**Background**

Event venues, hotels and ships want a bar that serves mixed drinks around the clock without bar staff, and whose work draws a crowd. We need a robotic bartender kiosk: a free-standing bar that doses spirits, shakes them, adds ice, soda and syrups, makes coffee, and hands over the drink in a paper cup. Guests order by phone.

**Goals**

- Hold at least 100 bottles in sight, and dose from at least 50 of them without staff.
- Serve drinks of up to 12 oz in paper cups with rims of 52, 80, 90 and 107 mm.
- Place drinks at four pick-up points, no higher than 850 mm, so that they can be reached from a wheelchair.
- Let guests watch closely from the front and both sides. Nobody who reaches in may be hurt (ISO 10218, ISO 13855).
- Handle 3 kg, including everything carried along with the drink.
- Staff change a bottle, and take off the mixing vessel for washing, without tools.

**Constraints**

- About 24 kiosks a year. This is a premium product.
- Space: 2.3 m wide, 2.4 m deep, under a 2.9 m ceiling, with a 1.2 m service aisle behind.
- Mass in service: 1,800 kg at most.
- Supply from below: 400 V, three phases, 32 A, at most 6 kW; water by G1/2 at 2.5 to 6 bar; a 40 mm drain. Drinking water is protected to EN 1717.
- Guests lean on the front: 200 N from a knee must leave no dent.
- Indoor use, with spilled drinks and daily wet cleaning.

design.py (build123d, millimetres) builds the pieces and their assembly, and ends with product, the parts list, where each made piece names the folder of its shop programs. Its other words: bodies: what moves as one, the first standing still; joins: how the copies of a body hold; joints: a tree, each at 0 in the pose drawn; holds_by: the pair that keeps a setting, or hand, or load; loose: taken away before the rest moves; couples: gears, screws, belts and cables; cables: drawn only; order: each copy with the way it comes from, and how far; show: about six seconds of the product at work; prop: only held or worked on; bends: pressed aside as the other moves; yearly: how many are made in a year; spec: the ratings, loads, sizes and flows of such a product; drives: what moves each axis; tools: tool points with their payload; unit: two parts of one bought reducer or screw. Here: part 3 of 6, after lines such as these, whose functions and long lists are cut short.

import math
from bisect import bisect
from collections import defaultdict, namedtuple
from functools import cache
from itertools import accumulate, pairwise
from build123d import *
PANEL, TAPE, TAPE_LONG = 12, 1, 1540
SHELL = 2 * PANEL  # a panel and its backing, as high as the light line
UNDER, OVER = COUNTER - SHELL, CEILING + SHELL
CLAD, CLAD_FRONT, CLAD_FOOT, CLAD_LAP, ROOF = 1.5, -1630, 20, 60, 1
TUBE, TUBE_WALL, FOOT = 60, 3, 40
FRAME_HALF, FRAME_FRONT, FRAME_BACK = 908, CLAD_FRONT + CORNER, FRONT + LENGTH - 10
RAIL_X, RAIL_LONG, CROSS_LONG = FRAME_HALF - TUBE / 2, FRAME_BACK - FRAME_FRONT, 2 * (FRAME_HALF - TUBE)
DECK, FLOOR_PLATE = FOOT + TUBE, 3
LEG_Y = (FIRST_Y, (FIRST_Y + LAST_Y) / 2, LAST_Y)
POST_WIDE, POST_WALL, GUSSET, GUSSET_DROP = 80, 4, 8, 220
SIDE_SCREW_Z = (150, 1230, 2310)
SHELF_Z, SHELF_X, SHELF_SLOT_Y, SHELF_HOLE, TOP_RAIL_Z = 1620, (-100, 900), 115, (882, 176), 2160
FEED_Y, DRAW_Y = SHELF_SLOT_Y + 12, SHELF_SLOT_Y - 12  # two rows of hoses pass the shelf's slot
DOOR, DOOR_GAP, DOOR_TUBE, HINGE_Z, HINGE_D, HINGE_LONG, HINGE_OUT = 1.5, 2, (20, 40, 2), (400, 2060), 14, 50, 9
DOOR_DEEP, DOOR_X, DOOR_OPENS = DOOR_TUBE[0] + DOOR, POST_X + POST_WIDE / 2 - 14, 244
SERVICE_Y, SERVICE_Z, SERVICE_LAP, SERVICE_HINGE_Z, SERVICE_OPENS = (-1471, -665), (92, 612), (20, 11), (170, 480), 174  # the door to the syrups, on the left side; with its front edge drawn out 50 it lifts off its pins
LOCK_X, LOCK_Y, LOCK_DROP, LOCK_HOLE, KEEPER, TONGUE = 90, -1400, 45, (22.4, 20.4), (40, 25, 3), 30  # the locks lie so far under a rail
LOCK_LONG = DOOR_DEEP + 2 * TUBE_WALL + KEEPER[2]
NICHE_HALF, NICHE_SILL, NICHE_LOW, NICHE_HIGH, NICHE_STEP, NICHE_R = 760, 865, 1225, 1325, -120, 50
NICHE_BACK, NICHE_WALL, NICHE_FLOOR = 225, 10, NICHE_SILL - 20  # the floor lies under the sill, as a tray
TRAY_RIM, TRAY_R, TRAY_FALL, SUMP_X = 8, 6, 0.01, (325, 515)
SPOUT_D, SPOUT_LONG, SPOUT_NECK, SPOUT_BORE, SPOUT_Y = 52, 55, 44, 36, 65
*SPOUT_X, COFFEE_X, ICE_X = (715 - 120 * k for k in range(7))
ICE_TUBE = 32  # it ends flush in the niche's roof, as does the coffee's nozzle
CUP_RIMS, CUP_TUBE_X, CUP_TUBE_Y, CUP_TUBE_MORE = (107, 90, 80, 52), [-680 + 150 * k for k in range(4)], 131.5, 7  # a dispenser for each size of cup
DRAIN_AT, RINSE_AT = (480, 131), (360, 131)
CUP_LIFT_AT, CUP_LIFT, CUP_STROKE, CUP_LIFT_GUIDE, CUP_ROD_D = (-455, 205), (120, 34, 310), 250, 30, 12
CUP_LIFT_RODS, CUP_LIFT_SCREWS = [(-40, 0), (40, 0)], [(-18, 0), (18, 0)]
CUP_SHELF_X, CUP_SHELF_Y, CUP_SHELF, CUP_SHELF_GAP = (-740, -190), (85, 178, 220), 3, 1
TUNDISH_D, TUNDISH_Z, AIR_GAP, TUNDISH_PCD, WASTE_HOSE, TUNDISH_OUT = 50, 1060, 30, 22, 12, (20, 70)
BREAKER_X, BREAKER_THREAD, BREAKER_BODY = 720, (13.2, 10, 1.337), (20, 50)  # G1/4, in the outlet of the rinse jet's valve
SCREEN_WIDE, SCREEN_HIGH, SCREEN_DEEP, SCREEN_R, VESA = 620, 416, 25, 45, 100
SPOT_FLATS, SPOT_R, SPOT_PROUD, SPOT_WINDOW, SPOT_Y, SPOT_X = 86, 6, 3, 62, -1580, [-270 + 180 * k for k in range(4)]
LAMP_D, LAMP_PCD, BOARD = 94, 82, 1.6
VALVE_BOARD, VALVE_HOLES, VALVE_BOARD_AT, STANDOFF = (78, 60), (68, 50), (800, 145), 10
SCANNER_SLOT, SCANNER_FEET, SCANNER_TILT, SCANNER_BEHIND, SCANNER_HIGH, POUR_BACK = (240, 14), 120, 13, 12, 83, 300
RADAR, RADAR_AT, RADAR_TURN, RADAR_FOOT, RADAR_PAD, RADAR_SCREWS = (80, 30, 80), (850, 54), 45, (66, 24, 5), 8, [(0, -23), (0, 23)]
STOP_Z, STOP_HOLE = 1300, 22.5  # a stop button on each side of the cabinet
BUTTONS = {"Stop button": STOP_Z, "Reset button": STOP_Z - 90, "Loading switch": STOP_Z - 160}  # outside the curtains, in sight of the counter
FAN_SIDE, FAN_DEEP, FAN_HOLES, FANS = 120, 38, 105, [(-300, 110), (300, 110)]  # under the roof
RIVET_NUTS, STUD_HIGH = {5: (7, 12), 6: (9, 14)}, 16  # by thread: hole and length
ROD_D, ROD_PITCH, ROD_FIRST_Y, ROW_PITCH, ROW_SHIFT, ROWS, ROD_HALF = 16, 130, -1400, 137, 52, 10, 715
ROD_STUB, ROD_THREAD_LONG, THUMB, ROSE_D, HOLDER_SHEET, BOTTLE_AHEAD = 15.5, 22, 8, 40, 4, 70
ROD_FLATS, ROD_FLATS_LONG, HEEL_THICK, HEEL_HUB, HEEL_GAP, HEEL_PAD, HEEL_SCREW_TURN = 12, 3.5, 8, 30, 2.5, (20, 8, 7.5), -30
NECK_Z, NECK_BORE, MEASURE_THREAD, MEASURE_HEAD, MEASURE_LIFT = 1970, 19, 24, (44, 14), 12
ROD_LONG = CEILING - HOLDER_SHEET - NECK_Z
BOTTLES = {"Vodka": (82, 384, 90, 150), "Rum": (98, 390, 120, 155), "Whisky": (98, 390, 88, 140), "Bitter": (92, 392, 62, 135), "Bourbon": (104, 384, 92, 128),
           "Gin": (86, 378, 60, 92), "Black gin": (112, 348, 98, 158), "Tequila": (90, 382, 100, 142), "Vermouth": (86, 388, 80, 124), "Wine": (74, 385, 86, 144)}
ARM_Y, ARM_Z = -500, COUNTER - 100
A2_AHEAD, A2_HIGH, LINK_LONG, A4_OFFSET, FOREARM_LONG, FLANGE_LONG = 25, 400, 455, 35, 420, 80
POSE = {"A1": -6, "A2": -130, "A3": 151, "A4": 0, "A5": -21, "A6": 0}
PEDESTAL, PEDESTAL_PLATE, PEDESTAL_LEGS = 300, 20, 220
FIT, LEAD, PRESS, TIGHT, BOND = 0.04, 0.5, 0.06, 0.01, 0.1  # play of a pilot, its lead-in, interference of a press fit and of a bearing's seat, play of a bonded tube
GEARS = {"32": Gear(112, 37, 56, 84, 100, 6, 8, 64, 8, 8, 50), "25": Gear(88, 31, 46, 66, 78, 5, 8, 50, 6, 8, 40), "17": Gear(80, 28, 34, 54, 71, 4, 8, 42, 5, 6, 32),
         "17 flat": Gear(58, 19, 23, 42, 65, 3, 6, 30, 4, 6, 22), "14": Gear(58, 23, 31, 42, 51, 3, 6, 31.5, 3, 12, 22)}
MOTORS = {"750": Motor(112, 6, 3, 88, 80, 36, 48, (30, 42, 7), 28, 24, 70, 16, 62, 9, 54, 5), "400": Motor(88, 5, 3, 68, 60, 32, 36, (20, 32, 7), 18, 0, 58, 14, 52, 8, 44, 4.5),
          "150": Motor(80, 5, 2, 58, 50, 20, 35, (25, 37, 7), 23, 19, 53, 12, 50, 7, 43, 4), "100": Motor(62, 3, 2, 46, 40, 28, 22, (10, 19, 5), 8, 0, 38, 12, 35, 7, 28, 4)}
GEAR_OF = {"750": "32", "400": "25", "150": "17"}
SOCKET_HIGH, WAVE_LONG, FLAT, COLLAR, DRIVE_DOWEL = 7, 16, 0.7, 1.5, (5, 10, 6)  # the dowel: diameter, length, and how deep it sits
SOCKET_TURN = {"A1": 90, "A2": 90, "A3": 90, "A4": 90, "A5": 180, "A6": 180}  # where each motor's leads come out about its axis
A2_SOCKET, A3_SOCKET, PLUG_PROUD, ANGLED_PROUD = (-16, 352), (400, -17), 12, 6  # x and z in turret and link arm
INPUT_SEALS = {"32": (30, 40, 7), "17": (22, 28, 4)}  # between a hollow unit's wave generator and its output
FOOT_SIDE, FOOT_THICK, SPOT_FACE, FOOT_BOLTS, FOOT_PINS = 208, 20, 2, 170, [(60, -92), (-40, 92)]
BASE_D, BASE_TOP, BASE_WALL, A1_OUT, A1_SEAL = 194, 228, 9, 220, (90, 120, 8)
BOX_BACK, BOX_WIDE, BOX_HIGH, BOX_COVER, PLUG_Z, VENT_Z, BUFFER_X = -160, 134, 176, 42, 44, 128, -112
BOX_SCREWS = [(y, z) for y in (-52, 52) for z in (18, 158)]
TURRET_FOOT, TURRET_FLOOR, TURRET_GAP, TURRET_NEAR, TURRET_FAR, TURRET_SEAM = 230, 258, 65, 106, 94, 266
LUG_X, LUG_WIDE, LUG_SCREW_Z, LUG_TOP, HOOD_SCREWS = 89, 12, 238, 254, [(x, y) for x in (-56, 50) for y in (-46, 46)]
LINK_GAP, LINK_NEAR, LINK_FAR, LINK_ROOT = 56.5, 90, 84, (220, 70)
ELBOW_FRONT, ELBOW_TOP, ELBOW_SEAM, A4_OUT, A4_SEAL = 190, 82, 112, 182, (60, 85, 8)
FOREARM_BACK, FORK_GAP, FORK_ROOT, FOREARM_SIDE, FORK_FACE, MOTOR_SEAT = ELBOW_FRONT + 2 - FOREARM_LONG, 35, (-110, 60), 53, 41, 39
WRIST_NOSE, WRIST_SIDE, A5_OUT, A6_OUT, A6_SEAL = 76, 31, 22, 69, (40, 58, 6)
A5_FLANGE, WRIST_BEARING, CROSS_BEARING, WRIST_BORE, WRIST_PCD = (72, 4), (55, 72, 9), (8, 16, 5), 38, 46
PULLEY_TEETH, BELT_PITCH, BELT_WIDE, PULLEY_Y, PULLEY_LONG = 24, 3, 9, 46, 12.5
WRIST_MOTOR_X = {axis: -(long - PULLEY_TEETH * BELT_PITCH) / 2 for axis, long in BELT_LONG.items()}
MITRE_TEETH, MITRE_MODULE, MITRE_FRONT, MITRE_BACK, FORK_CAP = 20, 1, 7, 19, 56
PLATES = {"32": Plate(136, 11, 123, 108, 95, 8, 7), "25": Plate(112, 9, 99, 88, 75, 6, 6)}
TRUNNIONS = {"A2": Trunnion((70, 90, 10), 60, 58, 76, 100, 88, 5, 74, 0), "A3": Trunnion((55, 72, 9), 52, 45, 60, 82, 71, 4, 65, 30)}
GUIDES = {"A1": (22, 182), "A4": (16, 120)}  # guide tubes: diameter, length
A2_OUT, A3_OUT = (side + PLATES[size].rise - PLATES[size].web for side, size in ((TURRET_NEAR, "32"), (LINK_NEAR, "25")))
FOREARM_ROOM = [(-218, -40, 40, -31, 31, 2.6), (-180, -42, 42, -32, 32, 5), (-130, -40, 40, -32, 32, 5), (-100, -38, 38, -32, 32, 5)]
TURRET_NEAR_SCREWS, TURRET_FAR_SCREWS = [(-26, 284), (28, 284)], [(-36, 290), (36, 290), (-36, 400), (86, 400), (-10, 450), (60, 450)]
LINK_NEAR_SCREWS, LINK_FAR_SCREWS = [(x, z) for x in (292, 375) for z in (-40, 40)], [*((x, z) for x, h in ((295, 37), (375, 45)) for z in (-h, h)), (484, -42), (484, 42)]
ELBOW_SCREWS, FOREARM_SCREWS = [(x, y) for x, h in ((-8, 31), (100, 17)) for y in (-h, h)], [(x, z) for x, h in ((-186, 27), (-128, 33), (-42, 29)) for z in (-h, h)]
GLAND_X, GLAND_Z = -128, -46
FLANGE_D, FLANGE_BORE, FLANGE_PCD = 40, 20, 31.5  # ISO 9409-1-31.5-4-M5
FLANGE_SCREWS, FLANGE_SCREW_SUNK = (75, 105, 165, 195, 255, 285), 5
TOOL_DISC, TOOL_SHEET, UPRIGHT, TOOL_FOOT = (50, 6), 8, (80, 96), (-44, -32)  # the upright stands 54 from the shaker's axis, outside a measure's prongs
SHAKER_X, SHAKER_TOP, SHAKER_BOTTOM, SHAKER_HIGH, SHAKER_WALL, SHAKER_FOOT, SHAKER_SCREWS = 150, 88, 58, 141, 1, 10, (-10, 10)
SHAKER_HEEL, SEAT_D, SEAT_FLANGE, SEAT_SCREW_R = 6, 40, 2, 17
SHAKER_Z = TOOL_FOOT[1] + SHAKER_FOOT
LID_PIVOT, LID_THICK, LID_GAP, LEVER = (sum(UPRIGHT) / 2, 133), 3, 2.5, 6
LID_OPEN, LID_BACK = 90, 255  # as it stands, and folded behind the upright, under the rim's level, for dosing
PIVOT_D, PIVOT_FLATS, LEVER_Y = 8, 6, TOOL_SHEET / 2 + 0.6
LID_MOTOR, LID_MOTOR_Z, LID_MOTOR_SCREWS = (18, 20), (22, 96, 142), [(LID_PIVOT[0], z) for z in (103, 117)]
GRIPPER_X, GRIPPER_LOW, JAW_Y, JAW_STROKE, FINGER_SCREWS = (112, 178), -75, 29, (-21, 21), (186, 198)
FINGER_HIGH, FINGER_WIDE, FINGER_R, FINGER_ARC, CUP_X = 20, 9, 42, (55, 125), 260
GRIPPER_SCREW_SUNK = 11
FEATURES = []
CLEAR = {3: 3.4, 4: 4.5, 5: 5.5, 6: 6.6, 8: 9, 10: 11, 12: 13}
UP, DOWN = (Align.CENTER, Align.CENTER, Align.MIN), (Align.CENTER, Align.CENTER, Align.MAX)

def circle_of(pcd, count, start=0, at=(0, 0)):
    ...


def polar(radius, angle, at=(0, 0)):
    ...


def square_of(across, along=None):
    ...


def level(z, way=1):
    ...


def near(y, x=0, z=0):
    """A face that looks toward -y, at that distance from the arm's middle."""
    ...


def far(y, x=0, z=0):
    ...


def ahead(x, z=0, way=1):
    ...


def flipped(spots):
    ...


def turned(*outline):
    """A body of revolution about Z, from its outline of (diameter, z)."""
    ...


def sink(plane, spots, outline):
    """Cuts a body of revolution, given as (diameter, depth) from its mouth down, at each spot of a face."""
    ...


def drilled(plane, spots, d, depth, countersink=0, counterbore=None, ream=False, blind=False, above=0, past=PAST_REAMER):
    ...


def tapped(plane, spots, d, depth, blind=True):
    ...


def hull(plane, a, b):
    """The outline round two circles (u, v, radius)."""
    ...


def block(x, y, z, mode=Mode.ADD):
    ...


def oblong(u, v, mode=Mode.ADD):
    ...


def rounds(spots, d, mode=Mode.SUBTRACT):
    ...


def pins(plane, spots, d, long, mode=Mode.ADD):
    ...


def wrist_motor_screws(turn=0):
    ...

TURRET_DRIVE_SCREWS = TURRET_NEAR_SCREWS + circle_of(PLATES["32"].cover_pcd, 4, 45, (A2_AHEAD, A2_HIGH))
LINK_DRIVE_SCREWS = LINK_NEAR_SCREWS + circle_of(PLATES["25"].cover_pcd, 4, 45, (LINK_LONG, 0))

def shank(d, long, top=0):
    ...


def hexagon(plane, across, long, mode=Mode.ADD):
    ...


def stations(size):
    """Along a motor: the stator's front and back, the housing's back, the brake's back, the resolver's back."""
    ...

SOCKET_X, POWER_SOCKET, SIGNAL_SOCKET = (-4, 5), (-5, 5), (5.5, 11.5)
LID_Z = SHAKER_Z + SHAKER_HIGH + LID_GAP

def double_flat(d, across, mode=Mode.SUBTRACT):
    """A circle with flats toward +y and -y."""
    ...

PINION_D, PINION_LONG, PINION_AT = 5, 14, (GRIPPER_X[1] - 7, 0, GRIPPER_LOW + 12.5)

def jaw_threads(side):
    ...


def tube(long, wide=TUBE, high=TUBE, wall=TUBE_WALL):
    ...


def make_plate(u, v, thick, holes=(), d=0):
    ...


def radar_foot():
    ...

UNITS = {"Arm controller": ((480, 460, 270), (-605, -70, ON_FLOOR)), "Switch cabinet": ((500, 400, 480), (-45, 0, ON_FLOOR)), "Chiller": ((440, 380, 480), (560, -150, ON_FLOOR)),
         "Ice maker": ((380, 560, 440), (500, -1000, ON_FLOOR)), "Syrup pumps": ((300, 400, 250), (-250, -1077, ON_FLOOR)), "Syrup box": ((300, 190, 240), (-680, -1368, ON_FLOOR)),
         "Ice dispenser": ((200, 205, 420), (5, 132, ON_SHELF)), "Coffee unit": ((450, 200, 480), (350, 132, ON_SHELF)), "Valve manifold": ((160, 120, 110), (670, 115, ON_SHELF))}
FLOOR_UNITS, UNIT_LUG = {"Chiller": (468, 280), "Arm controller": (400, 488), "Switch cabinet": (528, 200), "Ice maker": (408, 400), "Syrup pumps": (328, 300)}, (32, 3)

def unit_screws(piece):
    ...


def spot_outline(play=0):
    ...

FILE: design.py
def make_cabinet_side():
    """Flat on z = 0, with a flange over the posts' heads. y = 0 is the middle between the posts."""
    half, top = (FRAME_BACK - SHELL) / 2, OVER + 2 * CLAD
    with BuildPart() as side:
        with BuildSketch(near(half)):
            for inset, mode in ((0, Mode.ADD), (CLAD, Mode.SUBTRACT)):
                with Locations((0, 2 * POST_WIDE)):
                    RectangleRounded(2 * (top - inset), 4 * POST_WIDE - 2 * inset, 2 * CLAD - inset, mode=mode)
            oblong((CLAD_FOOT, top), (0, POST_WIDE), Mode.INTERSECT)
        extrude(amount=-2 * half)
        pins(level(0), [(z, v * (half - TUBE / 2)) for z in SIDE_SCREW_Z for v in (-1, 1)], CLEAR[5] + 1, CLAD, Mode.SUBTRACT)
        pins(level(0), [(z, 0) for z in BUTTONS.values()], STOP_HOLE, CLAD, Mode.SUBTRACT)
    return side.part


DOOR_HIGH, LOCK_Z, SERVICE_LOCK_Z = OVER - FOOT, SHELF_Z - TUBE - LOCK_DROP, UNDER - TUBE - LOCK_DROP
DOOR_RAIL_LONG = DOOR_X - DOOR_GAP - 2 * DOOR_TUBE[1]


def make_door():
    """The leaf, with slots low and high, through which the cabinet breathes."""
    with BuildPart() as door:
        with BuildSketch():
            oblong((DOOR_GAP, DOOR_X), (FOOT, OVER))
            with Locations(*((DOOR_X / 2, z) for z in (FOOT + 260, OVER - 260))):
                with GridLocations(140, 20, 4, 6):
                    SlotOverall(110, 6, mode=Mode.SUBTRACT)
            with Locations((LOCK_X, 1100)):
                SlotOverall(110, 28, rotation=90, mode=Mode.SUBTRACT)
            with Locations((LOCK_X, LOCK_Z)):
                double_flat(*LOCK_HOLE)
        extrude(amount=DOOR)
    return door.part


def make_door_tube(long):
    """A stile or rail that keeps a door's leaf or the base's front flat, with a vent for welding."""
    with BuildPart() as strut:
        tube(long, *DOOR_TUBE)
        drilled(level(DOOR_TUBE[1] / 2), [(long / 2 - 100, 0)], 5, DOOR_TUBE[2])
    return strut.part


def make_service_door():
    """A folded pan. Its outer face lies on z = 0."""
    (wide, high), deep, bend = (b - a for a, b in (SERVICE_Y, SERVICE_Z)), DOOR_DEEP - CLAD, 2 * DOOR
    with BuildPart() as door:
        for turn, across, along in ((0, wide, high), (90, high, wide)):
            with BuildSketch(Plane(Pos(sum(SERVICE_Y) / 2, sum(SERVICE_Z) / 2) * Rot(Z=turn) * Rot(X=90))):
                for inset, mode in ((0, Mode.ADD), (DOOR, Mode.SUBTRACT)):
                    with Locations((0, 2 * deep)):
                        RectangleRounded(across - 2 * inset, 4 * deep - 2 * inset, bend - inset, mode=mode)
                oblong((-across, across), (0, deep), Mode.INTERSECT)
            extrude(amount=along / 2 - bend - 1, both=True)
        with BuildSketch():
            with Locations((LOCK_Y, SERVICE_LOCK_Z)):
                double_flat(*LOCK_HOLE, Mode.ADD)
        extrude(amount=DOOR, mode=Mode.SUBTRACT)
    return door.part


# A cam lock: z = 0 is the door's outer face, and y points up.
def make_lock():
    with BuildPart() as lock:
        with BuildSketch():
            double_flat(22, 20, Mode.ADD)
        extrude(amount=-LOCK_LONG)
        pins(level(0), [(0, 0)], 28, 3)
        pins(level(-LOCK_LONG), [(0, 0)], 14.1, LOCK_LONG + 3, Mode.SUBTRACT)
    return lock.part


TONGUE_Z = -LOCK_LONG - 0.1 - KEEPER[2]


def make_lock_plug():
    with BuildPart() as plug:
        turned((0, 4), (17, 4), (17, 3), (14, 3), (14, -LOCK_LONG - 0.1), (0, -LOCK_LONG - 0.1))
        block((-4, 4), (-4, 4), (TONGUE_Z + 0.2, -LOCK_LONG))
        pins(level(TONGUE_Z), [(0, 0)], 5, 14, Mode.SUBTRACT)
        block((-1, 1), (-4, 4), (-10, 4), Mode.SUBTRACT)
    return plug.part


def make_lock_tongue():
    with BuildPart() as tongue:
        with BuildSketch():
            add(hull(Plane.XY, (0, 0, 10), (0, TONGUE, 8)))
            Rectangle(8.1, 8.1, mode=Mode.SUBTRACT)
        extrude(amount=KEEPER[2])
    return tongue.part


def make_lock_screw():
    """With its captive washer."""
    with BuildPart() as screw:
        turned(*shank(5, 10), (14, 0), (14, 1), (0, 1))
        hexagon(level(1), 8, 3.5)
    return screw.part


def make_lock_keeper():
    wide, high, thick = KEEPER
    return make_plate((-wide / 2, wide / 2), (LOCK_DROP - high, LOCK_DROP), thick)


def make_hinge_pin():
    """Weld-on lift-off hinge, the half on the frame. Its axis lies in the door's outer face."""
    with BuildPart() as hinge:
        Cylinder(HINGE_D / 2, HINGE_LONG, align=DOWN)
        block((-4, 4), (-DOOR_DEEP, 0), (-HINGE_LONG, 0))
        Cylinder(3.95, 30, align=UP)
    return hinge.part


def make_hinge_eye(side):
    with BuildPart() as hinge:
        Cylinder(HINGE_D / 2 - 0.5, HINGE_LONG, align=UP)
        block((0, -side * 32), (0, 3), (0, HINGE_LONG))
        Cylinder(4, 32, align=UP, mode=Mode.SUBTRACT)
    return hinge.part


# ---------------------------------------------------------------- niche
NICHE_OUT, NICHE_Y = NICHE_HALF + NICHE_WALL, (PANEL, NICHE_BACK)


TRAY_HIGH, TRAY_Y = NICHE_WALL + NICHE_SILL - NICHE_FLOOR, (PANEL + TRAY_RIM, NICHE_BACK - TRAY_RIM)
TRAY_FLOOR = [(x, NICHE_WALL + TRAY_FALL * max(SUMP_X[0] - x, 0, x - SUMP_X[1])) for x in (-NICHE_HALF, *SUMP_X, NICHE_HALF)]


def make_niche_floor():
    """A tray, routed from three bonded sheets: it has its own rim, and falls from both ends to a level sump."""
    with BuildPart() as well:
        with BuildSketch(near(-TRAY_Y[1])):
            Polygon(*TRAY_FLOOR, (NICHE_HALF, TRAY_HIGH), (-NICHE_HALF, TRAY_HIGH), align=None)
        extrude(amount=TRAY_Y[1] - TRAY_Y[0])
        with BuildSketch(), Locations((0, sum(TRAY_Y) / 2)):
            RectangleRounded(2 * NICHE_HALF, TRAY_Y[1] - TRAY_Y[0], TRAY_R)
        extrude(amount=TRAY_HIGH, mode=Mode.INTERSECT)
    with BuildPart() as floor:
        block((-NICHE_OUT, NICHE_OUT), NICHE_Y, (0, TRAY_HIGH))
        add(well.part, mode=Mode.SUBTRACT)
        pins(level(0), [DRAIN_AT], 34, TRAY_HIGH, Mode.SUBTRACT)  # the bore of the 40 mm drain
        pins(level(0), [RINSE_AT], 21, TRAY_HIGH, Mode.SUBTRACT)
    FEATURES.append(dict(kind="tray", plane=level(TRAY_HIGH), floor=TRAY_FLOOR, y=TRAY_Y, radius=TRAY_R))
    return floor.part


def make_niche_back():
    with BuildPart() as back:
        with BuildSketch() as outline:
            oblong((-NICHE_OUT, NICHE_OUT), (NICHE_FLOOR - NICHE_WALL, NICHE_LOW + NICHE_WALL))
            oblong((NICHE_STEP - NICHE_WALL, NICHE_OUT), (NICHE_LOW, NICHE_HIGH + NICHE_WALL))
            fillet(outline.vertices().sort_by_distance((NICHE_STEP - NICHE_WALL, NICHE_LOW + NICHE_WALL))[0], TRAY_R)
        extrude(amount=NICHE_WALL)
    return back.part


def make_niche_side(high):
    return make_plate(NICHE_Y, (0, high), NICHE_WALL)


def under_cup_lift(spots):
    return [(CUP_LIFT_AT[0] + u, CUP_LIFT_AT[1] + v) for u, v in spots]


def make_cup_roof():
    with BuildPart() as roof:
        with BuildSketch():
            oblong((-NICHE_OUT, NICHE_STEP), NICHE_Y)
            for x, rim in zip(CUP_TUBE_X, CUP_RIMS):
                rounds([(x, CUP_TUBE_Y)], rim + CUP_TUBE_MORE + 0.4)
            rounds(under_cup_lift(CUP_LIFT_RODS), CUP_ROD_D + 2)
            rounds(under_cup_lift(CUP_LIFT_SCREWS), CLEAR[5])
        extrude(amount=NICHE_WALL)
    return roof.part


def make_cup_shelf():
    """Under all four dispensers, with a tab for the lift's rods, and holes that pass the heads of its screws"""
    (front, back, tab), half = CUP_SHELF_Y, CUP_LIFT[0] / 2
    with BuildPart() as shelf:
        with BuildSketch() as plan:
            oblong(CUP_SHELF_X, (front, back))
            oblong((CUP_LIFT_AT[0] - half, CUP_LIFT_AT[0] + half), (back, tab))
            fillet(plan.vertices(), 10)
            rounds(under_cup_lift(CUP_LIFT_RODS), CLEAR[5])
            rounds(under_cup_lift(CUP_LIFT_SCREWS), 12)
        extrude(amount=CUP_SHELF)
    return shelf.part


# The lift: z = 0 is the top of the cup roof. Its crosshead ends the stroke both ways; screw and motor are not drawn
CUP_ROD_END, CROSSHEAD = -NICHE_WALL - CUP_SHELF_GAP, (92, 16, 20)
CUP_LIFT_THREADS, CUP_ROD_THREADS = (level(0, -1), CUP_LIFT_SCREWS, 5, 12), (level(CUP_ROD_END, -1), CUP_LIFT_RODS, 5, 12)


def plain_threads(plane, spots, d, depth):
    pins(plane.offset(-depth), spots, d, depth, Mode.SUBTRACT)


def make_cup_lift():
    wide, deep, high = CROSSHEAD
    with BuildPart() as lift:
        Box(*CUP_LIFT, align=UP)
        chamfer(lift.edges().filter_by(Axis.Z), 3)
        pins(level(0), CUP_LIFT_RODS, CUP_ROD_D + 0.06, CUP_LIFT_GUIDE, Mode.SUBTRACT)
        with Locations(level(CUP_LIFT_GUIDE)):
            Box(wide + 0.1, deep + 0.1, high + CUP_STROKE, align=UP, mode=Mode.SUBTRACT)
        plain_threads(*CUP_LIFT_THREADS)
    return lift.part


def make_cup_lift_rods():
    with BuildPart() as rods:
        with Locations(level(CUP_LIFT_GUIDE + CUP_STROKE)):
            Box(*CROSSHEAD, align=UP)
        pins(level(CUP_ROD_END), CUP_LIFT_RODS, CUP_ROD_D, CUP_LIFT_GUIDE + CUP_STROKE - CUP_ROD_END)
        plain_threads(*CUP_ROD_THREADS)
    return rods.part


def make_spout_roof():
    with BuildPart() as roof:
        with BuildSketch():
            oblong((NICHE_STEP - NICHE_WALL, NICHE_OUT), NICHE_Y)
            rounds([(x, SPOUT_Y) for x in SPOUT_X], SPOUT_NECK + 0.4)
            rounds([(COFFEE_X, SPOUT_Y)], SPOUT_BORE)
            rounds([(ICE_X, SPOUT_Y)], ICE_TUBE + 0.4)
            rounds([(NICHE_HALF - 12, 125)], 10)
        extrude(amount=NICHE_WALL)
    return roof.part

def make_spout():
    """The nozzle sits inside it. z = 0 lies against the niche's roof."""
    with BuildPart() as spout:
        turned((SPOUT_BORE + 2, -SPOUT_LONG), (SPOUT_D - 3, -SPOUT_LONG), (SPOUT_D, 1.5 - SPOUT_LONG), (SPOUT_D, 0), (SPOUT_NECK, 0), (SPOUT_NECK, 17), (SPOUT_NECK - 2, 18), (SPOUT_BORE, 18), (SPOUT_BORE, 1 - SPOUT_LONG))
    return spout.part


def make_drain():
    """Bonded under the floor, so that nothing dams the water."""
    with BuildPart() as drain:
        turned((34, -60), (40, -60), (40, -2), (64, -2), (64, 0), (34, 0))
    return drain.part


TUNDISH_AT = (NICHE_OUT + 2 + TUNDISH_D / 2, FEED_Y)


def make_tundish():
    """z = 0 is its mouth. Its back, which is bonded to the niche's side, carries a bridge that holds the three hoses' ends above it."""
    (outlet, long), back = TUNDISH_OUT, NICHE_OUT - TUNDISH_AT[0]
    with BuildPart() as tundish:
        turned((outlet - 4, -long), (outlet, -long), (outlet, -45), (TUNDISH_D, -20), (TUNDISH_D, 0), (TUNDISH_D - 4, 0), (TUNDISH_D - 4, -19), (outlet - 4, -44))
        block((back, back + 4), (-15, 15), (-18, AIR_GAP + 5))
        pins(level(AIR_GAP), [(0, 0)], TUNDISH_D, 5)
        pins(level(AIR_GAP), circle_of(TUNDISH_PCD, 3, 180), WASTE_HOSE, 5, Mode.SUBTRACT)
    return tundish.part


def make_vacuum_breaker():
    """z = 0 lies against the manifold. When the flow stops, its vents let air into the jet's hose, so that nothing is drawn back from the tray (EN 1717, DB)."""
    (d, long, _), (outside, high) = BREAKER_THREAD, BREAKER_BODY
    with BuildPart() as breaker:
        turned((0, long), (d, long), (d, 0), (outside, 0), (outside, 8 - high), (12, -high), (0, -high))
        hexagon(level(-20), outside + 1, 10)
        pins(level(-high), [(0, 0)], 6, high + long, Mode.SUBTRACT)
        pins(ahead(-outside, -high / 2 - 5), [(0, 0)], 4, 2 * outside, Mode.SUBTRACT)
    return breaker.part


def make_cup_dispenser(rim):
    """The cups' rims pass its bore with 1.5 a side. It stands on its flange, whose flats pass between the rails."""
    d, bore = rim + CUP_TUBE_MORE, rim + 3
    with BuildPart() as dispenser:
        turned((bore, -NICHE_WALL), (d, -NICHE_WALL), (d, 0), (d + 14, 0), (d + 14, 3), (d, 3), (d, 600), (0, 600), (0, 597), (bore, 597))
        block((-d, d), (-d / 2 - 1, d / 2 + 1), (-NICHE_WALL, 600), Mode.INTERSECT)
    return dispenser.part


def make_screen():
    with BuildPart() as screen:
        with BuildSketch():
            RectangleRounded(SCREEN_WIDE, SCREEN_HIGH, SCREEN_R)
        extrude(amount=SCREEN_DEEP)
        fillet(screen.faces().sort_by(Axis.Z)[-1].edges(), 4)
        pins(level(0), square_of(VESA), 4, 10, Mode.SUBTRACT)  # VESA 100
    return screen.part


# ---------------------------------------------------------------- delivery spots, boards and cups
def make_spot_lens():
    with BuildPart() as lens:
        extrude(spot_outline(0.2), PANEL + SPOT_PROUD)
    return lens.part


def make_lamp_board():
    with BuildPart() as board:
        with BuildSketch():
            Circle(LAMP_D / 2)
            rounds(circle_of(LAMP_PCD, 3, 90), 3.2)
        extrude(amount=BOARD)
    return board.part


def make_valve_board():
    with BuildPart() as board:
        with BuildSketch():
            Rectangle(*VALVE_BOARD)
            rounds(square_of(*VALVE_HOLES), 3.2)
        extrude(amount=BOARD)
    return board.part


def make_standoff():
    with BuildPart() as standoff:
        hexagon(level(0), 5.5, STANDOFF)
        Cylinder(1.5, 5, align=DOWN)
        pins(level(STANDOFF - 7), [(0, 0)], 3, 7, Mode.SUBTRACT)
    return standoff.part


def make_cup(bottom, top, high, sleeve=()):
    at = lambda z, more=0: (bottom + (top - bottom) * z / high + more, z)
    with BuildPart() as cup:
        turned((0, 0), at(0), *([at(sleeve[0]), at(sleeve[0], 4), at(sleeve[1], 4), at(sleeve[1])] if sleeve else []), at(high - 3), at(high - 3, 3), at(high, 3), at(high, -2), at(4, -2), (0, 4))
    return cup.part


def make_cup_lid(rim):
    """z = 0 lies on the cup's rim."""
    with BuildPart() as lid:
        turned((rim + 0.2, -5), (rim + 2, -5), (rim + 2, 1), (rim - 6, 1), (rim - 8, 5), (0, 5), (0, 4), (rim - 10, 4), (rim - 8, 0), (rim + 0.2, 0))
    return lid.part


# ---------------------------------------------------------------- bottle stations
# With its thumb screw undone, a bracket comes straight down with measure and bottle, and is turned over to take a full one.
# Going up again, it is squared by the rod's flats, and brings the bottle's hollow base over the heel pad.
# The shaker doses at 61 of the 112 stations, inside the scanners' distance, and the fingers reach all four delivery spots; the other stations hold stock.
def make_holder_rod():
    """Its upper end, M16 x 1.5, screws into the ceiling until the flats face the front; its lower end takes the thumb screw"""
    tip, foot = ROD_LONG + ROD_STUB, -ROD_FLATS_LONG
    with BuildPart() as rod:
        turned((0, foot), (ROD_D - 2 * LEAD, foot), (ROD_D, foot + LEAD), (ROD_D, tip - 1), (ROD_D - 2, tip), (0, tip))
        tapped(level(foot, -1), [(0, 0)], THUMB, 18)
        for side in (-1, 1):
            FEATURES.append(dict(kind="flat", plane=Plane((0, side * ROD_FLATS / 2, 0), (0, 0, 1), (0, side, 0)), d=ROD_D, z=(foot, 0)))
            block((-ROD_D, ROD_D), (side * ROD_FLATS / 2, side * ROD_D), (foot, 0), Mode.SUBTRACT)
    return rod.part


def heel_screw(radius):
    way = Vector(polar(1, HEEL_SCREW_TURN))
    return Plane(way * radius + (0, 0, HEEL_THICK / 2), (0, 0, 1), way)


def make_heel_arm():
    """Set on the rod by a knurled screw, to the height of its bottle, over whose base it lies"""
    with BuildPart() as arm:
        with BuildSketch():
            add(hull(Plane.XY, (0, 0, 7), (0, -BOTTLE_AHEAD, 7)))
            Circle(HEEL_HUB / 2)
            rounds([(0, 0)], ROD_D + 0.4)
        extrude(amount=HEEL_THICK)
        tapped(heel_screw(HEEL_HUB / 2), [(0, 0)], 4, (HEEL_HUB - ROD_D) / 2 + 0.5, blind=False)
        tapped(level(HEEL_THICK), [(0, -BOTTLE_AHEAD)], 5, HEEL_THICK, blind=False)
    return arm.part


def make_heel_pad():
    """Set a few tenths clear in the bottle's hollow base: the bottle's weight seats its plug, and it can neither lean nor lift off."""
    root, tip, high = HEEL_PAD
    with BuildPart() as pad:
        turned((0, -high), (tip, -high), (root, -2), (root, 0), (5, 0), (5, HEEL_THICK), (0, HEEL_THICK))
    return pad.part


def make_rose():
    """The rod's lock nut, drawn against the ceiling with a pin spanner."""
    with BuildPart() as rose:
        with BuildSketch():
            Circle(ROSE_D / 2)
            rounds(circle_of((ROSE_D + ROD_D) / 2, 2), 4)
        extrude(amount=HOLDER_SHEET)
        tapped(level(HOLDER_SHEET), [(0, 0)], ROD_D, HOLDER_SHEET, blind=False)
    return rose.part


def make_neck_bracket():
    with BuildPart() as bracket:
        with BuildSketch():
            add(hull(Plane.XY, (0, 0, 14), (0, -BOTTLE_AHEAD, 21)))
            double_flat(ROD_D + 0.4, ROD_FLATS + 0.2)
        extrude(amount=HOLDER_SHEET)
        tapped(level(HOLDER_SHEET), [(0, -BOTTLE_AHEAD)], MEASURE_THREAD, HOLDER_SHEET, blind=False)
    return bracket.part


VALVE_D, VALVE_Z, PRONG_Z = 23, -72, -119  # the valve under the bowl, and the prongs' underside, from the bottle's mouth


def measure_bowl():
    wide, high = MEASURE_HEAD
    turned((0, 24), (NECK_BORE - 3, 24), (NECK_BORE, 18), (NECK_BORE, 0), (MEASURE_THREAD, 0), (MEASURE_THREAD, -HOLDER_SHEET), (wide - 2, -HOLDER_SHEET), (wide - 2, -20), (27, VALVE_Z), (0, VALVE_Z))
    block((-wide / 2, wide / 2), (-wide / 2, wide / 2), (-HOLDER_SHEET - high, -HOLDER_SHEET))


def measure_valve(top):
    turned((0, top), (VALVE_D, top), (VALVE_D, PRONG_Z + 7), (12, PRONG_Z - 2), (0, PRONG_Z - 2))
    with Locations((0, 0, PRONG_Z + 2)), PolarLocations(27, 3, 30):
        Box(50, 7, 4)


def make_measure():
    """A push-up measure: plug, panel thread, head, bowl, valve and three prongs, which turn on the valve and are set with one to the front. z = 0 is the bottle's mouth."""
    with BuildPart() as measure:
        measure_bowl()
        measure_valve(VALVE_Z)
    return measure.part


def make_measure_in_use():
    with BuildPart() as measure:
        measure_bowl()
        sink(level(VALVE_Z, -1), [(0, 0)], [(VALVE_D + 0.2, 0), (VALVE_D + 0.2, 8), (VALVE_D + 3.2, 8), (VALVE_D + 3.2, 11 + MEASURE_LIFT)])
    return measure.part


def make_measure_lever():
    with BuildPart() as lever:
        measure_valve(VALVE_Z + 8)
        pins(level(VALVE_Z + 8), [(0, 0)], VALVE_D + 3, 3)
    return lever.part


def make_bottle(kind):
    """Upside down, with its mouth on z = 0."""
    d, high, neck, shoulder = BOTTLES[kind]
    with BuildPart() as bottle:
        with BuildSketch(Plane.XZ):
            with BuildLine():
                Polyline((0, high - 6), (0, 30), (NECK_BORE / 2, 30), (NECK_BORE / 2, 0), (16, 0), (16, neck - 12))
                Spline((16, neck - 12), (d / 2, shoulder + 12), tangents=((0, 1), (0, 1)))
                Line((d / 2, shoulder + 12), (d / 2, high - 10))
                RadiusArc((d / 2, high - 10), (d / 2 - 10, high), -10)
                Line((d / 2 - 10, high), (0, high - 6))
            make_face()
        revolve(axis=Axis.Z)
    return bottle.part


def make_case(wide, deep, high):
    with BuildPart() as case:
        Box(wide, deep, high, align=UP)
        fillet(case.edges().filter_by(Axis.Z), min(wide, deep) / 20)
    return case.part


def shelf_unit_threads(piece):
    x, y, _ = UNITS[piece][1]
    return level(0, -1), [(u - x, y - v) for u, v in unit_screws(piece)], 5, 12


def breaker_thread():
    x, y, _ = UNITS["Valve manifold"][1]
    return level(0, -1), [(BREAKER_X - x, y - DRAW_Y)], BREAKER_THREAD[0], BREAKER_THREAD[1] + 2


def make_shelf_unit(piece):
    case = make_case(*UNITS[piece][0])
    with BuildPart() as unit:
        add(case)
        plain_threads(*shelf_unit_threads(piece))
        if piece == "Valve manifold":
            plain_threads(*breaker_thread())
    return unit.part


def make_floor_unit(piece):
    case, spots, (side, thick) = make_case(*UNITS[piece][0]), square_of(*FLOOR_UNITS[piece]), UNIT_LUG
    with BuildPart() as unit:
        add(case)
        with BuildSketch():
            with Locations(*spots):
                Rectangle(side, side)
            rounds(spots, CLEAR[6] + 1)
        extrude(amount=thick)
    return unit.part


def make_radar():
    """On its foot; it looks toward -y."""
    with BuildPart() as radar:
        with Locations(level(RADAR_FOOT[2])):
            Box(*RADAR, align=UP)
        fillet(radar.edges().filter_by(Axis.Y), 6)
        with BuildSketch():
            radar_foot()
            rounds(RADAR_SCREWS, CLEAR[5])
        extrude(amount=RADAR_FOOT[2])
    return radar.part


def make_tank(d, high):
    with BuildPart() as tank:
        turned((0, 0), (d, 0), (d, high - d / 2), (0.75 * d, high - d / 4), (0.3 * d, high - d / 6), (0.3 * d, high), (0, high))
    return tank.part


def make_scanner():
    """In its bracket, over the slot, through which it looks down and out toward -y."""
    with BuildPart() as scanner:
        block((-SCANNER_FEET / 2 - 8, SCANNER_FEET / 2 + 8), (-32, 32), (0, 5))
        block((-SCANNER_FEET / 2, SCANNER_FEET / 2), (-SCANNER_SLOT[1] / 2, SCANNER_SLOT[1] / 2), (0, 5), Mode.SUBTRACT)
        for side in (-1, 1):
            block((side * 48, side * 52), (SCANNER_SLOT[1] / 2, 32), (0, 60))
        with Locations(Pos(0, SCANNER_BEHIND, 46) * Rot(X=-SCANNER_TILT)):
            Box(96, 64, 68)
        sink(level(5), square_of(SCANNER_FEET, 46), [(8, 0), (4.4, 1.8), (4.4, 5)])
    return scanner.part


def make_fan():
    """z = 0 lies against the roof."""
    with BuildPart() as fan:
        Box(FAN_SIDE, FAN_SIDE, FAN_DEEP, align=DOWN)
        sink(level(0), [(0, 0)], [(FAN_SIDE - 4, 0), (FAN_SIDE - 4, FAN_DEEP)])
        pins(level(-FAN_DEEP), [(0, 0)], 50, FAN_DEEP - 6)
        block((-FAN_SIDE / 2, FAN_SIDE / 2), (-3, 3), (-FAN_DEEP, 4 - FAN_DEEP))
        pins(level(-FAN_DEEP), square_of(FAN_HOLES), 5, FAN_DEEP, Mode.SUBTRACT)
    return fan.part


def make_earth_stud():
    with BuildPart() as stud:
        Cylinder(3, STUD_HIGH, align=UP)
        Cylinder(9, 2, align=UP)
        hexagon(level(3), 10, 10)
    return stud.part


def make_levelling_foot():
    with BuildPart() as foot:
        turned((0, 0), (80, 0), (80, 5), (30, 16), (12, 16), (12, 70), (0, 70))
        hexagon(level(16), 17, 8)
    return foot.part


# ---------------------------------------------------------------- where each copy stands, what it moves with, what holds it, and when it goes in
PLACES, BODIES, JOINS, ORDER = defaultdict(list), defaultdict(list, kiosk=[]), [], []
X, Y, Z = Vector(1, 0, 0), Vector(0, 1, 0), Vector(0, 0, 1)


def out(frame, way=Z):
    return (frame * Pos(way)).position - frame.position


def point(frame, *at):
    return (frame * Pos(*at)).position


def lay(piece, body, *places):
    first = len(PLACES[piece]) + 1
    PLACES[piece] += places
    names = [f"{piece}-{first + k}" for k in range(len(places))]
    BODIES[body] += names
    return names


def step(steps, names, way=None, travel=0, **words):
    steps.append({"put": names, **({"from": way, "travel": travel} if way else {}), **words})
    return names


def put(steps, piece, body, places, way=None, travel=0):
    return step(steps, lay(piece, body, *(places if isinstance(places, list) else [places])), way, travel)


def group(name, steps):
    ORDER.append({"group": name, "steps": steps})
    return ["@" + name]


def join(kind, some, others):
    """Each of some to the one other, or to the other of the same rank."""
    JOINS.extend([a, b, kind] for a, b in zip(some, others * len(some) if len(others) == 1 else others, strict=True))


def screws(steps, piece, body, frame, spots):
    return put(steps, piece, body, [frame * Pos(*spot) for spot in spots], out(frame), int(float(piece.partition(",")[0].rpartition("x")[2])) + 4)


def bearing(steps, size, inner, outer, frame, way, travel):
    rings = lay(f"Bearing {size} inner ring", inner, frame), lay(f"Bearing {size} outer ring", outer, frame)
    step(steps, rings[0] + rings[1], way, travel)
    return rings


F_BASE = Pos(0, ARM_Y, ARM_Z)
F_TURRET = F_BASE * Rot(Z=POSE["A1"])
F_LINK = F_TURRET * Pos(A2_AHEAD, 0, A2_HIGH) * Rot(Y=POSE["A2"])
F_ELBOW = F_LINK * Pos(LINK_LONG, 0, 0) * Rot(Y=POSE["A3"])
F_FOREARM = F_ELBOW * Pos(FOREARM_LONG, 0, A4_OFFSET) * Rot(X=POSE["A4"])
F_WRIST = F_FOREARM * Rot(Y=POSE["A5"])
F_TOOL = F_WRIST * Pos(FLANGE_LONG, 0, 0) * Rot(X=POSE["A6"])
F_LID = F_TOOL * Pos(LID_PIVOT[0], 0, LID_PIVOT[1]) * Rot(Y=-LID_OPEN) * Pos(-LID_PIVOT[0], 0, -LID_PIVOT[1])
F_CROSS = F_WRIST * far(0).location * Rot(Z=180 / MITRE_TEETH)
WRIST_MOTOR_Y = MOTOR_SEAT + MOTORS["100"].thick + MOTORS["100"].lip
# Each motor: its size, the link that carries it, and its frame, with the socket toward +x.
SEATS = {"A1": ("750", "kiosk", F_BASE * Pos(0, 0, A1_OUT - GEARS["32"].long)), "A2": ("750", "link arm", F_LINK * near(A2_OUT - GEARS["32"].long).location),
         "A3": ("400", "elbow", F_ELBOW * near(A3_OUT - GEARS["25"].long).location), "A4": ("150", "elbow", F_ELBOW * ahead(A4_OUT - GEARS["17"].long, A4_OFFSET).location),
         "A5": ("100", "forearm", F_FOREARM * near(WRIST_MOTOR_Y, WRIST_MOTOR_X["A5"]).location), "A6": ("100", "forearm", F_FOREARM * far(WRIST_MOTOR_Y, WRIST_MOTOR_X["A6"]).location)}
DRIVES = {axis: (size, link, frame * Rot(Z=SOCKET_TURN[axis])) for axis, (size, link, frame) in SEATS.items()}
# Where each motor's leads leave its resolver, and where its sockets sit.
TAILS = {axis: (link, frame * Pos(MOTORS[size].pcd / 2, 0, stations(size)[4])) for axis, (size, link, frame) in DRIVES.items()}
FLYING = {axis: (link, frame * Plane((x, TRUNNIONS[axis].seat + 2 + SOCKET_X[1], z), -Y, way).location) for axis, link, frame, (x, z), way in (("A2", "turret", F_TURRET, A2_SOCKET, Z), ("A3", "link arm", F_LINK, A3_SOCKET, X))}
SOCKETS, SOCKET_PARTS = {**TAILS, **FLYING}, {}
MOTOR_BEARING = {"750": "6806", "400": "6804", "150": "6805", "100": "6800"}
BRAKE_SCREW, REDUCER_SCREW = {"750": 30, "400": 30, "150": 25, "100": 25}, {"32": "M6x60", "25": "M5x50", "17": "M4x45"}
MOTOR_PARTS, PULLEYS = {}, {}


def reducer(steps, axis, fixed, turning, driven, frame, output_frame, way=None, travel=0):
    parts = lay(f"{axis} reducer housing", fixed, frame), lay(f"{axis} wave generator", turning, frame), lay(f"{axis} reducer output", driven, output_frame)
    seal = lay(f"{axis} input seal", driven, output_frame) if GEAR_OF.get(DRIVES[axis][0]) in INPUT_SEALS else []
    step(steps, sum(parts, seal), way, travel)
    return parts


def fit_sockets(steps, axis, seat, way):
    link, frame = SOCKETS[axis]
    SOCKET_PARTS[axis] = [put(steps, piece, link, frame, way, 25)[0] for piece in ("Motor socket", "Signal socket")]
    join("glue", SOCKET_PARTS[axis], seat)


def fit_plugs(steps, axis, pieces=("Motor plug", "Signal plug")):
    link, frame = SOCKETS[axis]
    path = [-8 * out(frame), *([-40 * out(frame, X)] if axis in FLYING else [])]
    join("snap", [step(steps, lay(piece, link, frame), path=path)[0] for piece in pieces], SOCKET_PARTS[axis])


def motor(axis, driven=None, output_frame=None):
    """Builds a motor on the bench, with its reducer or, for the wrist, its angled plugs."""
    size, link, frame = DRIVES[axis]
    m, (_, stator_back, _, _, tail), turning, front, steps, rotor_steps = MOTORS[size], stations(size), f"{axis} rotor", out(frame), [], []
    shaft = put(rotor_steps, f"Motor shaft {size}", turning, frame)
    rotor = put(rotor_steps, f"Rotor {size}", turning, frame, front, 70)
    rotor_group = group(f"{axis} rotor", rotor_steps)
    housing = put(steps, f"Motor housing {size}", link, frame)
    rear = bearing(steps, MOTOR_BEARING[size], turning, link, frame * Pos(0, 0, stator_back - 1 - m.bearing[2]), front, 60)
    stator = put(steps, f"Stator {size}", link, frame, front, 50)
    step(steps, rotor_group, front, 90)
    fore = bearing(steps, MOTOR_BEARING[size], turning, link, frame * Pos(0, 0, -m.bearing[2]), front, 35)
    shield = put(steps, f"Motor shield {size}", link, frame, front, 35)
    disc = step(steps, lay(f"Brake {size}", link, frame) + lay(f"Brake disc {size}", turning, frame), -front, 35)[1:]
    resolver = step(steps, lay(f"Resolver {size}", link, frame) + lay(f"Resolver rotor {size}", turning, frame), -front, 15)
    screws(steps, f"Cap screw M3x{BRAKE_SCREW[size]}", link, frame * level(tail, -1).location, circle_of(m.pcd, 3, 60))
    if axis not in FLYING:
        fit_sockets(steps, axis, resolver[:1], -front)
    join("glue", stator + rear[1] + fore[1], housing + housing + shield)  # retaining compound, as on the flats of all shafts
    join("glue", rotor + disc + resolver[1:], shaft)
    join("press", rear[0] + fore[0] + shield, shaft + shaft + housing)
    if driven:
        join("glue", reducer(steps, axis, link, turning, driven, frame, output_frame * Pos(0, 0, -GEARS[GEAR_OF[size]].long), front, 30)[1], shaft)
    else:  # held before its bore in the forearm, where its cable hangs out
        fit_plugs(steps, axis, ("Angled motor plug", "Angled signal plug"))
    MOTOR_PARTS[axis] = stator + rotor, shaft
    return group(f"{axis} drive", steps)


def fit_drive(steps, axis, drive):
    size, link, frame = DRIVES[axis]
    m, g = MOTORS[size], GEARS[GEAR_OF[size]]
    dowel = put(steps, "Dowel 5x10", link, frame * Pos(g.pcd / 2, 0, -m.lip - m.thick - DRIVE_DOWEL[2]), out(frame), 100)
    join("press", dowel, [{"kiosk": "Base-1", "link arm": "Link arm-1", "elbow": "Elbow-1"}[link]])
    step(steps, drive, out(frame), 180)
    screws(steps, f"Cap screw {REDUCER_SCREW[GEAR_OF[size]]}", link, frame * Pos(0, 0, g.body), circle_of(g.pcd, g.count, 22.5))


def fork_joint(steps, axis, drive, size, fork, frame, side, trunnion_screw, output_screw):
    """Closes axis 2 or 3: the trunnion through the far cheek, drive and drive plate through the near one."""
    t, g, p = TRUNNIONS[axis], GEARS[size], PLATES[size]
    seat, face = frame * far(t.seat).location, frame * near(side).location
    trunnion = put(steps, f"{axis} trunnion", fork, seat, out(seat), 60)
    screws(steps, f"Cap screw {trunnion_screw}", fork, seat * Pos(0, 0, 5), circle_of(t.pcd, 6, t.clock))
    fit_drive(steps, axis, drive)
    put(steps, f"{axis} drive plate", fork, face, out(face), 30)
    screws(steps, f"Cap screw {output_screw}", fork, face * Pos(0, 0, p.rise), circle_of(g.out_pcd, g.out_count, 22.5))
    screws(steps, "Countersunk screw M5x20", fork, face, circle_of(p.pcd, 8, 22.5))
    fit_sockets(steps, axis, [f"{fork.capitalize()}-1"], out(seat))  # on the motor's leads, which went ahead of it through the trunnion
    fit_plugs(steps, axis)
    return trunnion


def fit_cover(steps, piece, link, frame, plane, spots, d, place=None):
    put(steps, piece, link, place or frame, out(frame * plane.location), 40)
    screws(steps, {3: "Cap screw M3x10", 4: "Cap screw M4x12"}[d], link, frame * plane.offset(d).location, spots)


def wrist_groups():
    trunnion_steps, gear_steps, gear = [], [], GEARS["14"]
    side, along, nose = F_WRIST * far(0).location, out(F_WRIST, Y), F_WRIST * ahead(A6_OUT - gear.long).location
    trunnion = put(trunnion_steps, "Wrist trunnion", "wrist", side)
    rings = [bearing(trunnion_steps, "688", "cross shaft", "wrist", side * Pos(0, 0, z), way * along, 12) for z, way in ((MITRE_BACK, -1), (PULLEY_Y - CROSS_BEARING[2], 1))]
    shaft = put(trunnion_steps, "Cross shaft", "cross shaft", F_CROSS, along, 50)
    join("glue", [rings[0][0][0], rings[1][0][0], *put(trunnion_steps, "Mitre gear", "cross shaft", F_CROSS, -along, 20)], shaft)
    join("glue", rings[0][1] + rings[1][1], trunnion)
    wave = reducer(gear_steps, "A6", "wrist", "A6 input", "tool", nose, nose)[1]
    join("glue", put(gear_steps, "Mitre gear", "A6 input", F_WRIST * ahead(0).location, -out(nose), 20), wave)
    return group("A6 reducer", gear_steps), group("cross shaft", trunnion_steps), trunnion


def wrist_joint(steps, forearm, gear_group, trunnion_group, trunnion, motors):
    flat, gear, along = GEARS["17 flat"], GEARS["14"], out(F_WRIST, Y)
    back, face = far(-FORK_FACE - A5_FLANGE[1]).location, F_TOOL * ahead(0).location
    wrist = put(steps, "Wrist", "wrist", F_WRIST, out(F_FOREARM, X), 100)
    wave = reducer(steps, "A5", "forearm", "A5 input", "wrist", F_FOREARM * back, F_WRIST * back, -along, 40)[1]
    screws(steps, "Cap screw M3x10", "forearm", F_FOREARM * near(FORK_FACE + A5_FLANGE[1]).location, circle_of(flat.pcd, flat.count))
    screws(steps, "Cap screw M4x12", "wrist", F_WRIST * far(4 - A5_OUT).location, circle_of(flat.out_pcd, flat.out_count))
    step(steps, gear_group, out(face), 75)
    screws(steps, "Cap screw M3x30", "wrist", F_WRIST * ahead(A6_OUT - gear.long + gear.body).location, circle_of(gear.pcd, gear.count, 30))
    put(steps, "Tool flange", "tool", face, out(face), 25)
    screws(steps, "Stainless screw M3x12, thread lock", "tool", face * Pos(0, 0, -FLANGE_SCREW_SUNK), [polar(FLANGE_PCD / 2, a) for a in FLANGE_SCREWS])
    join("press", put(steps, "A6 seal", "wrist", F_WRIST * ahead(WRIST_NOSE - A6_SEAL[2]).location, out(face), 25), wrist)
    step(steps, trunnion_group, along, 55)
    screws(steps, "Cap screw M3x16", "wrist", F_WRIST * far(PULLEY_Y - 5).location, circle_of(WRIST_PCD, 4, 45))
    rings = bearing(steps, "6811", "wrist", "forearm", F_FOREARM * far(PULLEY_Y - WRIST_BEARING[2]).location, along, 30)
    join("press", rings[0], trunnion)
    join("glue", rings[1], forearm)
    wheels = {"A5": ("A5 input", F_FOREARM * near(PULLEY_Y).location, wave, near), "A6": ("cross shaft", F_CROSS * Pos(0, 0, PULLEY_Y), ["Cross shaft-1"], far)}
    for axis, (body, place, shaft, side) in wheels.items():
        frame = DRIVES[axis][2]
        step(steps, motors[axis], out(frame), 90)
        screws(steps, "Cap screw M3x12", "forearm", frame, wrist_motor_screws())
        driven = put(steps, "Pulley", body, place, out(frame), 20)
        put(steps, f"{axis} belt", "forearm", F_FOREARM * side(PULLEY_Y).location, out(frame), 20)
        PULLEYS[axis] = put(steps, "Motor pulley", f"{axis} rotor", frame * Pos(0, 0, PULLEY_Y - WRIST_MOTOR_Y), out(frame), 20) + driven  # into the slack belt; then the motor is drawn tight
        join("glue", PULLEYS[axis], MOTOR_PARTS[axis][1] + shaft)


def tool_groups():
    bracket_steps, lid_steps, shaker_steps, gripper_steps, up = [], [], [], [], out(F_TOOL)
    disc = put(bracket_steps, "Tool disc", "tool", F_TOOL * ahead(0).location)
    join("weld", put(bracket_steps, "Tool bracket", "tool", F_TOOL * near(-TOOL_SHEET / 2).location, out(F_TOOL, X), 20), disc)  # TIG
    lid = put(lid_steps, "Lid", "lid", F_LID * Pos(SHAKER_X, 0, LID_Z))
    join("weld", put(lid_steps, "Lid lever", "lid", F_LID * near(-LEVER_Y - LEVER, *LID_PIVOT).location, out(F_LID), 30), lid)  # TIG, tacked while the lid lies on the shaker
    step(lid_steps, lay("Lid seal", "lid", F_LID * Pos(SHAKER_X, 0, LID_Z)), in_place="opened")
    foot = put(shaker_steps, "Shaker foot", "tool", F_TOOL * Pos(SHAKER_X, 0, TOOL_FOOT[1] + SEAT_FLANGE))
    join("solder", put(shaker_steps, "Shaker", "tool", F_TOOL * Pos(SHAKER_X, 0, SHAKER_Z), up, 20), foot)  # silver-brazed by torch
    step(gripper_steps, lay("Gripper", "tool", F_TOOL) + lay("Gripper pinion", "pinion", F_TOOL * Pos(PINION_AT)) + lay("Left jaw", "left finger", F_TOOL) + lay("Right jaw", "right finger", F_TOOL))
    for side, body in ((1, "left finger"), (-1, "right finger")):
        put(gripper_steps, "Finger", body, F_TOOL * Pos(0, 0, TOOL_FOOT[0] - FINGER_HIGH / 2) * Rot(X=90 - 90 * side) * Pos(0, 0, -FINGER_HIGH / 2), up, 30)
        screws(gripper_steps, "Stainless screw M3x25, thread lock", body, F_TOOL * Pos(0, 0, TOOL_FOOT[0]), jaw_threads(side)[1])
    return [group(name, steps) for name, steps in (("tool bracket", bracket_steps), ("lid", lid_steps), ("shaker", shaker_steps), ("gripper", gripper_steps))]


def fit_tool(steps, bracket, lid, shaker, gripper):
    face, across, up = F_TOOL * ahead(0).location, out(F_TOOL, Y), out(F_TOOL)
    join("press", put(steps, "Dowel 5x10", "tool", face * Pos(FLANGE_PCD / 2, 0, -6), out(face), 15), ["Tool flange-1"])
    step(steps, bracket, out(face), 20)
    screws(steps, "Stainless screw M5x12, thread lock", "tool", face * Pos(0, 0, TOOL_DISC[1]), circle_of(FLANGE_PCD, 4, 45))
    step(steps, lay("Lid motor", "tool", F_TOOL) + lay("Lid motor shaft", "lid", F_LID * far(0, *LID_PIVOT).location), -across, 30)
    screws(steps, "Stainless countersunk screw M3x12, thread lock", "tool", F_TOOL * far(TOOL_SHEET / 2).location, flipped(LID_MOTOR_SCREWS))
    put(steps, "Shaker seat", "tool", F_TOOL * Pos(SHAKER_X, 0, TOOL_FOOT[1]), up, 20)
    step(steps, gripper, -up, 50)
    screws(steps, "Stainless screw M4x40, thread lock", "tool", F_TOOL * level(GRIPPER_LOW + GRIPPER_SCREW_SUNK, -1).location, [(SHAKER_X + x, 0) for x in SHAKER_SCREWS])
    step(steps, shaker, path=[10 * up, 100 * out(face)])
    put(steps, "Knurled screw", "tool", F_TOOL * far(SEAT_SCREW_R + 16, SHAKER_X, TOOL_FOOT[1] + (SHAKER_FOOT + SEAT_FLANGE) / 2).location, across, 20)
    step(steps, lid, across, 70)
    put(steps, "Knurled screw", "lid", F_LID * far(LEVER_Y + LEVER, *LID_PIVOT).location, across, 20)

def arm_group():
    steps, cover_steps, turret_steps, link_steps, elbow_steps, forearm_steps = [], [], [], [], [], []
    shoulder, elbow_axis, roll = F_TURRET * Pos(A2_AHEAD, 0, A2_HIGH), F_LINK * Pos(LINK_LONG, 0, 0), out(F_FOREARM, X)
    drives = {"A1": motor("A1", "turret", F_TURRET * Pos(0, 0, A1_OUT)), "A2": motor("A2", "turret", shoulder * near(A2_OUT).location), "A3": motor("A3", "link arm", elbow_axis * near(A3_OUT).location),
              "A4": motor("A4", "forearm", F_FOREARM * ahead(A4_OUT - FOREARM_LONG).location), "A5": motor("A5"), "A6": motor("A6")}
    back = F_BASE * ahead(BOX_BACK, way=-1).location
    box = put(cover_steps, "Connector cover", "kiosk", F_BASE)
    put(cover_steps, "Arm connector", "kiosk", back * Pos(0, -PLUG_Z, BOX_COVER), -X, 20)
    screws(cover_steps, "Cap screw M4x12", "kiosk", back * Pos(0, -PLUG_Z, BOX_COVER - 5) * Rot(X=180), square_of(44))
    join("glue", put(cover_steps, "Vent plug", "kiosk", back * Pos(0, -VENT_Z, BOX_COVER), -X, 20), box)
    turret = put(turret_steps, "Turret", "turret", F_TURRET)
    join("glue", put(turret_steps, "A1 guide tube", "turret", F_TURRET * Pos(0, 0, TURRET_FLOOR - GUIDES["A1"][1]), -Z, 50), turret)
    put(turret_steps, "Stop lug", "turret", F_TURRET * near(-LUG_WIDE / 2).location, out(F_TURRET, X), 25)
    screws(turret_steps, "Cap screw M5x20", "turret", F_TURRET * ahead(98).location, [(0, LUG_SCREW_Z)])
    link = put(link_steps, "Link arm", "link arm", F_LINK)
    a2 = bearing(link_steps, "6814", "turret", "link arm", F_LINK * far(TRUNNIONS["A2"].face - TRUNNIONS["A2"].bearing[2]).location, out(F_LINK, Y), 60)
    elbow = put(elbow_steps, "Elbow", "elbow", F_ELBOW)
    a3 = bearing(elbow_steps, "6811", "link arm", "elbow", F_ELBOW * far(TRUNNIONS["A3"].face - TRUNNIONS["A3"].bearing[2]).location, out(F_ELBOW, Y), 20)
    join("glue", a2[1] + a3[1], link + elbow)
    fit_drive(elbow_steps, "A4", drives["A4"])
    join("press", put(elbow_steps, "A4 seal", "elbow", F_ELBOW * ahead(A4_OUT, A4_OFFSET).location, roll, 20), elbow)
    forearm = put(forearm_steps, "Forearm", "forearm", F_FOREARM)
    join("glue", put(forearm_steps, "A4 guide tube", "forearm", F_FOREARM * ahead(FOREARM_ROOM[0][0], way=-1).location, -roll, 40), forearm)
    put(forearm_steps, "Tool cable gland", "forearm", F_FOREARM * Pos(GLAND_X, 0, GLAND_Z) * Rot(X=180), -out(F_FOREARM), 20)
    box_group, turret_group, link_group, elbow_group, forearm_group = (group(*g) for g in (("connector cover", cover_steps), ("turret", turret_steps), ("link arm", link_steps), ("elbow", elbow_steps), ("forearm", forearm_steps)))
    wrist, tool = wrist_groups(), tool_groups()

    # The harness is drawn in link by link, with its contacts crimped on; each plug's housing is pushed onto them where its cable comes out. This is no step of its own
    base = put(steps, "Base", "kiosk", F_BASE)
    fit_drive(steps, "A1", drives["A1"])
    fit_plugs(steps, "A1")
    join("press", put(steps, "A1 seal", "kiosk", F_BASE * Pos(0, 0, A1_OUT), Z, 20), base)
    put(steps, "Stop buffer", "kiosk", F_BASE * Pos(BUFFER_X, 0, BOX_HIGH - SPOT_FACE), Z, 80)
    step(steps, turret_group, Z, 160)
    screws(steps, "Cap screw M8x50", "turret", F_TURRET * Pos(0, 0, TURRET_FLOOR), circle_of(GEARS["32"].out_pcd, 8, 22.5))
    put(steps, "Turret hood", "turret", F_TURRET, Z, 240)  # over the harness, which now leads up the guide tube and out through the far cheek
    screws(steps, "Cap screw M4x12", "turret", F_TURRET * Pos(0, 0, TURRET_FLOOR + 4), HOOD_SCREWS)
    step(steps, link_group, Z, 170)
    join("press", a2[0], fork_joint(steps, "A2", drives["A2"], "32", "turret", shoulder, TURRET_NEAR, "M5x12", "M8x20"))
    step(steps, elbow_group, out(F_LINK, X), 280)
    join("press", a3[0], fork_joint(steps, "A3", drives["A3"], "25", "link arm", elbow_axis, LINK_NEAR, "M4x12", "M6x16"))
    fit_plugs(steps, "A4")
    step(steps, forearm_group, roll, 130)
    screws(steps, "Cap screw M5x30", "forearm", F_FOREARM * ahead(FOREARM_ROOM[0][0]).location, circle_of(GEARS["17"].out_pcd, 6))
    join("press", put(steps, "Fork plug", "forearm", F_FOREARM * ahead(-67).location, roll, 130), forearm)  # once the last three cables hang out of the motors' bores and the gland
    wrist_joint(steps, forearm, *wrist, drives)
    # The covers are set on with a liquid gasket, which is not drawn
    fit_cover(steps, "Belt cover", "forearm", F_FOREARM, near(FOREARM_SIDE), FOREARM_SCREWS, 3)
    fit_cover(steps, "Belt cover", "forearm", F_FOREARM, far(FOREARM_SIDE), FOREARM_SCREWS, 3, F_FOREARM * Rot(X=180))
    fit_cover(steps, "Elbow cover", "elbow", F_ELBOW, level(ELBOW_TOP), ELBOW_SCREWS, 3)
    fit_cover(steps, "Link drive cover", "link arm", F_LINK, near(LINK_NEAR), LINK_DRIVE_SCREWS, 4)
    fit_cover(steps, "Link cable cover", "link arm", F_LINK, far(LINK_FAR), LINK_FAR_SCREWS, 4)
    fit_cover(steps, "Turret drive cover", "turret", F_TURRET, near(TURRET_NEAR), TURRET_DRIVE_SCREWS, 4)
    fit_cover(steps, "Turret cable cover", "turret", F_TURRET, far(TURRET_FAR), flipped(TURRET_FAR_SCREWS), 4)
    step(steps, box_group, -X, 30)
    screws(steps, "Cap screw M4x30", "kiosk", back * Pos(0, 0, 22), flipped(BOX_SCREWS))
    fit_tool(steps, *tool)
    return group("arm", steps)


SIDES = (-1, 1)
LEG_LONG, PEDESTAL_LONG, WALL_RAIL_LONG = UNDER - TUBE - DECK, ARM_Z - PEDESTAL_PLATE - DECK, 2 * (FRAME_HALF + GUSSET)
RAIL_Z = (NICHE_FLOOR - NICHE_WALL - TAPE - TUBE / 2, SHELF_Z - TUBE / 2, TOP_RAIL_Z)
FLOOR_PLATES = ("Front floor plate-1", "Rear floor plate-1")
RADARS = [Pos(side * RADAR_AT[0], RADAR_AT[1], RAIL_Z[0] + TUBE / 2 + RADAR_PAD) * Rot(Z=-side * RADAR_TURN) for side in SIDES]


def upright(y):
    """For flat pieces that stand across x: their y is the height, and their thickness lies toward the viewer."""
    return Pos(0, y, 0) * Rot(X=90)


def sideways(x):
    """For flat pieces that stand along y: their x is the kiosk's y, their y the height, and their thickness lies toward +x."""
    return ahead(x).location


def lengthwise(side, z):
    """A tube along y, with the holes for its rivet nuts outward."""
    return Pos(side * RAIL_X, LEG_Y[1], z) * Rot(Z=90) * Rot(X=90 - 90 * side)
